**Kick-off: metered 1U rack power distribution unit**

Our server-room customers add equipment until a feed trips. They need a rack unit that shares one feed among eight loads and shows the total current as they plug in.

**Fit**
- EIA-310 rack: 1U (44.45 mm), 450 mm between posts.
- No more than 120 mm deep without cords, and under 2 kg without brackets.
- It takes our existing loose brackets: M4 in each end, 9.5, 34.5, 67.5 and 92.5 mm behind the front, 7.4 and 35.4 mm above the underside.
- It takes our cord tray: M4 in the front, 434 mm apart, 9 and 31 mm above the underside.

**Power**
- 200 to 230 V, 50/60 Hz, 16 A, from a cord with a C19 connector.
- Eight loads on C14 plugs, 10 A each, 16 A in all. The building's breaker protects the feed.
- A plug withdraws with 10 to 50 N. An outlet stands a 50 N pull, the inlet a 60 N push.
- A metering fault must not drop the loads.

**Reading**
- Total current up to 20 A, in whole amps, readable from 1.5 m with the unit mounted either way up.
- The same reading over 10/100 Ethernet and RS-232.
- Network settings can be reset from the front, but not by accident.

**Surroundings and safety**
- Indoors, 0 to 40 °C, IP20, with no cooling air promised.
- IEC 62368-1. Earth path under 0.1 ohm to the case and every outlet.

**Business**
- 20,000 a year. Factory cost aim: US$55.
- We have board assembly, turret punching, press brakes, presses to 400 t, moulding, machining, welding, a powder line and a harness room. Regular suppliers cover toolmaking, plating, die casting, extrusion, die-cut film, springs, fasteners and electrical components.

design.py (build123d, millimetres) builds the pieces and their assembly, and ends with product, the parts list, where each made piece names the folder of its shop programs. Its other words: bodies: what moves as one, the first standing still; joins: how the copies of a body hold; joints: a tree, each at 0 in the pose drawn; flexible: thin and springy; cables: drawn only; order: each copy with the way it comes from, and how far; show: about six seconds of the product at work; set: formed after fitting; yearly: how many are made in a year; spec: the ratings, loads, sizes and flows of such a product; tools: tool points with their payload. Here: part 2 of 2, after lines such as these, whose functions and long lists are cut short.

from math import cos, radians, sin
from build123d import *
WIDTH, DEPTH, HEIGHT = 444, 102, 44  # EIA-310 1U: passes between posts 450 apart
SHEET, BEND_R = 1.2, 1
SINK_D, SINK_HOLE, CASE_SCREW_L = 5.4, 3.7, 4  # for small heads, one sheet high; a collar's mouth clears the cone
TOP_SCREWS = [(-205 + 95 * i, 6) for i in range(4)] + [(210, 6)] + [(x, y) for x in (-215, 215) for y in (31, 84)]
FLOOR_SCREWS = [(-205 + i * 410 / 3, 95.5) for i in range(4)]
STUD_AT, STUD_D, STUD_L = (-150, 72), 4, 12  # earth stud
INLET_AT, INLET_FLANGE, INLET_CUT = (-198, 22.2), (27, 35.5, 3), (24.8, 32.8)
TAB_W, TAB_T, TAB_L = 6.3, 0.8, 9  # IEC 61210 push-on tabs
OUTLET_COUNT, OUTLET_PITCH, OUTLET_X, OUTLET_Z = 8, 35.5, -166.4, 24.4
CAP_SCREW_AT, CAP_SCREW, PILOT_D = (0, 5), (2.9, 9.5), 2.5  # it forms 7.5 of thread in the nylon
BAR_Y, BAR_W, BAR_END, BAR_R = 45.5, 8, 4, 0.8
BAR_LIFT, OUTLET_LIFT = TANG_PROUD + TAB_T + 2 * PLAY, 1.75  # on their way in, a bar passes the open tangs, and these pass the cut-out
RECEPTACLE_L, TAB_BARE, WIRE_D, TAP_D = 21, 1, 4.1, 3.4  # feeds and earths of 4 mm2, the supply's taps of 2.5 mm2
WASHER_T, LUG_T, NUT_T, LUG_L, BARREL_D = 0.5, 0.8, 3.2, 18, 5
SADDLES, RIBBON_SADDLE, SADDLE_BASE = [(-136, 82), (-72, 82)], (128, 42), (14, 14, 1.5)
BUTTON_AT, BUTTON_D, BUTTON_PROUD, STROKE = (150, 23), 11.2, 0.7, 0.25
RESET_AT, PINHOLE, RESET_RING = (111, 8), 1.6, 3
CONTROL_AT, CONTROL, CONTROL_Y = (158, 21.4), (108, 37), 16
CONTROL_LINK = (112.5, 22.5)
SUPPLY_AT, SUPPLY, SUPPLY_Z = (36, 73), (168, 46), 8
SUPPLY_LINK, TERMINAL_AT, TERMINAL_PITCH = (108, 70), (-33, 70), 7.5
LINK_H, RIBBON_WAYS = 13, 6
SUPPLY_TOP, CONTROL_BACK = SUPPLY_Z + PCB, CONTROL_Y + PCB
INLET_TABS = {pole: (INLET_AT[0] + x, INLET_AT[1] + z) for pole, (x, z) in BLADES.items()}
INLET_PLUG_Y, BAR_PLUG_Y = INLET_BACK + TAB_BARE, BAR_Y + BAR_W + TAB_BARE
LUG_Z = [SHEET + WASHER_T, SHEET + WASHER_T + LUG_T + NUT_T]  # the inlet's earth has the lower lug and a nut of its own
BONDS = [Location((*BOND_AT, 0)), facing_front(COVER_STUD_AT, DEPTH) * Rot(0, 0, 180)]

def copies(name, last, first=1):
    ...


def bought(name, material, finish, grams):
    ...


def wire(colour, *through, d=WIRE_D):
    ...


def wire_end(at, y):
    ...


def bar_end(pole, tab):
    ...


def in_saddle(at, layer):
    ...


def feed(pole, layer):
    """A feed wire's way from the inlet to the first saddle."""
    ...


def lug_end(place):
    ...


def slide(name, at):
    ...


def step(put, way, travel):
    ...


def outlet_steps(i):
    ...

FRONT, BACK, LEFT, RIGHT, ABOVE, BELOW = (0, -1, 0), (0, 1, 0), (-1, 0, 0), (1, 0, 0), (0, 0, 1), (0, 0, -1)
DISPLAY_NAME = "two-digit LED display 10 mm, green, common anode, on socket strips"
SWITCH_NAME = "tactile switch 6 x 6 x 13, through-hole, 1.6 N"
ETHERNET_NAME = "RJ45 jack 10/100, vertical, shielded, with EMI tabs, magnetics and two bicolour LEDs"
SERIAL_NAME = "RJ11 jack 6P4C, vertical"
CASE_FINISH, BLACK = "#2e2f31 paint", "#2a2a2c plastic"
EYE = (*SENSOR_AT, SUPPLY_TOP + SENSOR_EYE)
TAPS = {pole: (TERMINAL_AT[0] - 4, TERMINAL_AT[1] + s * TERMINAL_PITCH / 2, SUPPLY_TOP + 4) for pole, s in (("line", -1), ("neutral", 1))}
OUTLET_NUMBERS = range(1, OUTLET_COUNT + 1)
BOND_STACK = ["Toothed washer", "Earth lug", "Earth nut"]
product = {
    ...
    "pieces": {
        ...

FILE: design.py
        "Wire saddle": bought("self-adhesive wire saddle for two wires of 4 mm", "PA6 V0", "white plastic", 0.5),
        "Earth nut": {"bought": "ISO4032 M4"},
        "Earth stud": {"bought": f"STUD M4x{STUD_L}"},
        "Long standoff": {"bought": f"STANDOFF M3x{CONTROL_Y}"},
        "Short standoff": {"bought": f"STANDOFF M3x{SUPPLY_Z}"},

        "Cap screw": {"bought": "TAPPING {}x{}".format(*CAP_SCREW)},
        "Board screw": {"bought": "ISO7045 M3x6"},
        "Case screw": {**bought(f"countersunk cross-recess screw M3x{CASE_SCREW_L}, small head", "steel", "blackened steel", 0.3),
                       "threads": [{"male": True, "d": 3, "pitch": 0.5, "from": [0, 0, -SHEET], "to": [0, 0, -CASE_SCREW_L]}]},
        "Display": bought(DISPLAY_NAME, "PBT", "#b4b2b6 plastic", 3),
        "Display LED digits": bought(DISPLAY_NAME, "epoxy", "#e4e8d8 plastic", 0.1),
        "Load lamp": bought("LED 3 mm, red and green, 20 mA, on a spacer", "epoxy", "#8c908c plastic", 0.4),
        "Switch": bought(SWITCH_NAME, "PA6", "black plastic", 0.25),
        "Switch plunger": bought(SWITCH_NAME, "POM", "black plastic", 0.13),
        "Ethernet jack": bought(ETHERNET_NAME, "PBT V0", BLACK, 5),
        "Ethernet contacts": bought(ETHERNET_NAME, "phosphor bronze", "gold", 0.1),
        "Ethernet shield": {**bought(ETHERNET_NAME, "phosphor bronze", "nickel", 1.2), "flexible": True},
        "Ethernet lamp": bought(ETHERNET_NAME, "epoxy", "#8c908c plastic", 0.02),
        "Serial jack": bought(SERIAL_NAME, "PBT V0", BLACK, 3),
        "Serial contacts": bought(SERIAL_NAME, "phosphor bronze", "gold", 0.07),
        "Current transformer": bought("current transformer 20 A, 1000:1, board mount", "PBT V0", "black plastic", 16),
        "Ribbon connector": bought("box header 2 x 3, 2.54 mm, with its ribbon plug", "PBT V0", "black plastic", 1.5),
    },
    "bodies": {"frame": ["Chassis-1"], "button": ["Button-1", "Switch plunger-1"], "reset": ["Switch plunger-2"]},
    "joins": [
        # clinched into the bare sheet: it flows under their heads
        *[[name, "Chassis-1", "press"] for name in copies("Earth stud", 2) + copies("Long standoff", 4) + copies("Short standoff", 4)],
        ["Earth stud-3", "Cover-1", "press"], ["Button-1", "Switch plunger-1", "press"],
        *[[name, "Chassis-1", "snap"] for name in ["Inlet-1", *copies("Outlet body", OUTLET_COUNT)]],
        *[[name, f"Bus bar-{1 + i // OUTLET_COUNT}", how] for how in ("stake", "solder")  # the tang is folded over behind its slot, then the lap is soft-soldered by iron
          for i, name in enumerate(copies("Live contact", 2 * OUTLET_COUNT) + copies("Earth contact", OUTLET_COUNT))],
        *[[f"Receptacle-{i}", tab, "snap"] for i, tab in enumerate(  # a spring clip, whose pip drops into the detent hole
            ["Inlet blade-1", "Inlet blade-2", "Inlet earth blade-1", "Bus bar-1", "Bus bar-1", "Bus bar-2", "Bus bar-2", "Bus bar-3"], 1)],
        *[[name, "Control board-1", "solder"] for name in
          ["Display-1", "Load lamp-1", "Switch-1", "Switch-2", "Ethernet jack-1", "Serial jack-1", "Ribbon connector-1"]],
        *[[name, "Supply board-1", "solder"] for name in ["Current transformer-1", "Ribbon connector-2"]],
        ["Overlay-1", "Chassis-1", "glue"], ["Window-1", "Overlay-1", "glue"], ["Insulator-1", "Chassis-1", "glue"],  # self-adhesive
        *[[name, "Chassis-1", "glue"] for name in copies("Wire saddle", 3)],
    ],
    "joints": [slide("button", BUTTON_AT), slide("reset", RESET_AT)],
    "cables": [
        # line and neutral from the inlet to their bars; line alone passes through the current transformer
        wire("brown", *feed("line", 1), (in_saddle(SADDLES[1], 1), RIGHT), ((-25, EYE[1] + 2, EYE[2]), RIGHT), (EYE, RIGHT),
             ((EYE[0] + 10, EYE[1] + 1, EYE[2]), RIGHT), (bar_end("line", 2), FRONT)),
        wire("blue", *feed("neutral", 0), ((-116, 91, 9), (1, 0.6, 0.8)), ((-105, 92, 23), (0.2, -0.6, 1)), (bar_end("neutral", 0), FRONT)),
        # earth from the inlet to the stud, and on to its bar
        wire("green-yellow", (wire_end(INLET_TABS["earth"], INLET_PLUG_Y), BACK), ((STUD_AT[0] - LUG_L, STUD_AT[1], LUG_Z[0] + BARREL_D / 2), RIGHT)),
        wire("green-yellow", ((STUD_AT[0] + LUG_L, STUD_AT[1], LUG_Z[1] + BARREL_D / 2), RIGHT), ((-104, 77, 14), (1, 0.6, 0.2)),
             ((-87, 87, 15.5), RIGHT), (bar_end("earth", 1), FRONT)),
        # the cover's earth lead, long enough to bolt on with the cover drawn back
        wire("green-yellow", (lug_end(BONDS[0]), RIGHT), ((208, 72, 15), (0, 1, 0.7)), ((185, 80, 30), LEFT), ((150, 72, 30), LEFT),
             ((138, 86, 26), BACK), (lug_end(BONDS[1]), RIGHT)),
        # the supply's two taps
        wire("brown", (bar_end("line", 1), BACK), ((-75, 86, 22), RIGHT), ((-57, 72, 17), (1, -1, -0.3)), (TAPS["line"], RIGHT), d=TAP_D),
        wire("blue", (bar_end("neutral", 1), BACK), ((-60, 84, 28), (1, 0, -0.3)), ((-49, 76, 19), (1, -0.8, -1)), (TAPS["neutral"], RIGHT), d=TAP_D),
        # the six-way ribbon, rolled in a sleeve of 0.5 wall; its saddle keeps it out of reach of the bars
        wire("black", ((SUPPLY_LINK[0] + 3, SUPPLY_LINK[1], SUPPLY_TOP + LINK_H), RIGHT), ((RIBBON_SADDLE[0], 57, 14), (0, -1, -0.7)),
             (in_saddle(RIBBON_SADDLE, 1), FRONT), ((CONTROL_LINK[0], CONTROL_BACK + LINK_H, CONTROL_LINK[1] - 3), ABOVE)),
    ],
    "order": [
        {"put": ["Chassis-1"]},
        step(copies("Earth stud", 2) + copies("Short standoff", 4), BELOW, 15),
        step(copies("Long standoff", 4), FRONT, 20),
        step(["Insulator-1", *copies("Wire saddle", len(SADDLES))], ABOVE, 45),
        step(["Inlet-1", "Inlet blade-1", "Inlet blade-2", "Inlet earth blade-1"], FRONT, 40),
        *[s for i in OUTLET_NUMBERS for s in outlet_steps(i)],
        *[{"put": [f"Bus bar-{i}"], "path": [[0, 0, lift], [0, BAR_W, 0], [0, 0, -lift], [0, 75, 0]]}  # in from behind, round the tangs' tips and onto them
          for i, lift in ((1, -BAR_LIFT), (3, -BAR_LIFT), (2, BAR_LIFT))],  # each is folded fast and soldered before the next
        {"group": "control", "steps": [
            {"put": ["Control board-1"]},
            step(["Ribbon connector-1"], BACK, 10),
            step(["Display-1", "Display LED digits-1"], FRONT, 10),
            step(["Load lamp-1"], FRONT, 20),
            step(["Switch-1", "Switch plunger-1"], FRONT, 20),
            step(["Button-1"], FRONT, 10),
            step(["Switch-2", "Switch plunger-2"], FRONT, 20),
            step(["Ethernet jack-1", "Ethernet contacts-1", "Ethernet shield-1", *copies("Ethernet lamp", 2)], FRONT, 20),
            step(["Serial jack-1", "Serial contacts-1"], FRONT, 20)]},
        {"put": ["@control"], "path": [[0, 22, 0], [-4, 0, 0], [0, 0, 50]]},  # down past the flanges, then into the front
        step(copies("Board screw", 4), BACK, 15),
        step(["Window-1"], FRONT, 10),
        step(["Overlay-1"], FRONT, 10),
        step(["Wire saddle-3"], ABOVE, 45),
        {"group": "supply", "steps": [{"put": ["Supply board-1"]}, step(["Current transformer-1", "Ribbon connector-2"], ABOVE, 10)]},
        {"put": ["@supply"], "path": [[0, 0, 2], [0, 14, 0], [0, 0, 45]]},  # under the bars' tabs
        step(copies("Board screw", 8, 5), ABOVE, 15),
        *[step([name], ABOVE, 15) for name in ["Toothed washer-1", "Earth lug-1", "Earth nut-1", "Earth lug-2", "Toothed washer-2", "Earth nut-2"]],
        *[{"put": [f"Receptacle-{i}", f"Receptacle sleeve-{i}"], "path": [[0, TAB_L, 0], [0, 0, 40]]} for i in (3, 2, 1, 8, 4, 5, 6, 7)],
        *[step([f"{name}-3"], ABOVE, 15) for name in BOND_STACK],
        {"group": "cover", "steps": [{"put": ["Cover-1"]}, step(["Earth stud-3"], BACK, 15), *[step([f"{name}-4"], FRONT, 15) for name in BOND_STACK]]},
        step(["@cover"], BACK, 105),
        step(copies("Case screw", len(TOP_SCREWS)), ABOVE, 10),
        step(copies("Case screw", len(TOP_SCREWS + FLOOR_SCREWS), len(TOP_SCREWS) + 1), BELOW, 10),
    ],
    "show": [{"light": True, "seconds": 1.5}, {"move": {"button": STROKE}, "seconds": 1}, {"move": {"button": 0}, "seconds": 0.5},
             {"move": {"reset": STROKE}, "seconds": 0.5}, {"light": False, "seconds": 0.5},
             {"move": {"reset": 0}, "seconds": 0.5}, {"light": True, "seconds": 1.5}],
    "spec": {
        "size": [WIDTH, DEPTH + INLET_FLANGE[2], HEIGHT], "grams": 1740, "volts": 230, "watts": 3300, "ip": 20,
        "mates": [["Outlet body-1", "C13"], ["Inlet-1", "C20"], ["Ethernet jack-1", "RJ45 jack"]],  # the rack brackets come loose
        "swap": {"pull": FRONT, "grip": "Chassis-1", "tools": True},  # unplugged, and unscrewed from the rack
        "amps": {"Bus bar-1": 16, "Bus bar-2": 16, "Live contact-1": 10},
        # the inlet's blades (only under the cord's connector) and the supply board's mains end are live too
        "live": {name: 230 for name in ["Bus bar-1", "Bus bar-2", *copies("Live contact", 2 * OUTLET_COUNT)]},
        "loads": [{"on": "Outlet body-4", "newtons": 50, "way": FRONT}, {"on": "Inlet-1", "newtons": 60, "way": BACK}],
    },
}
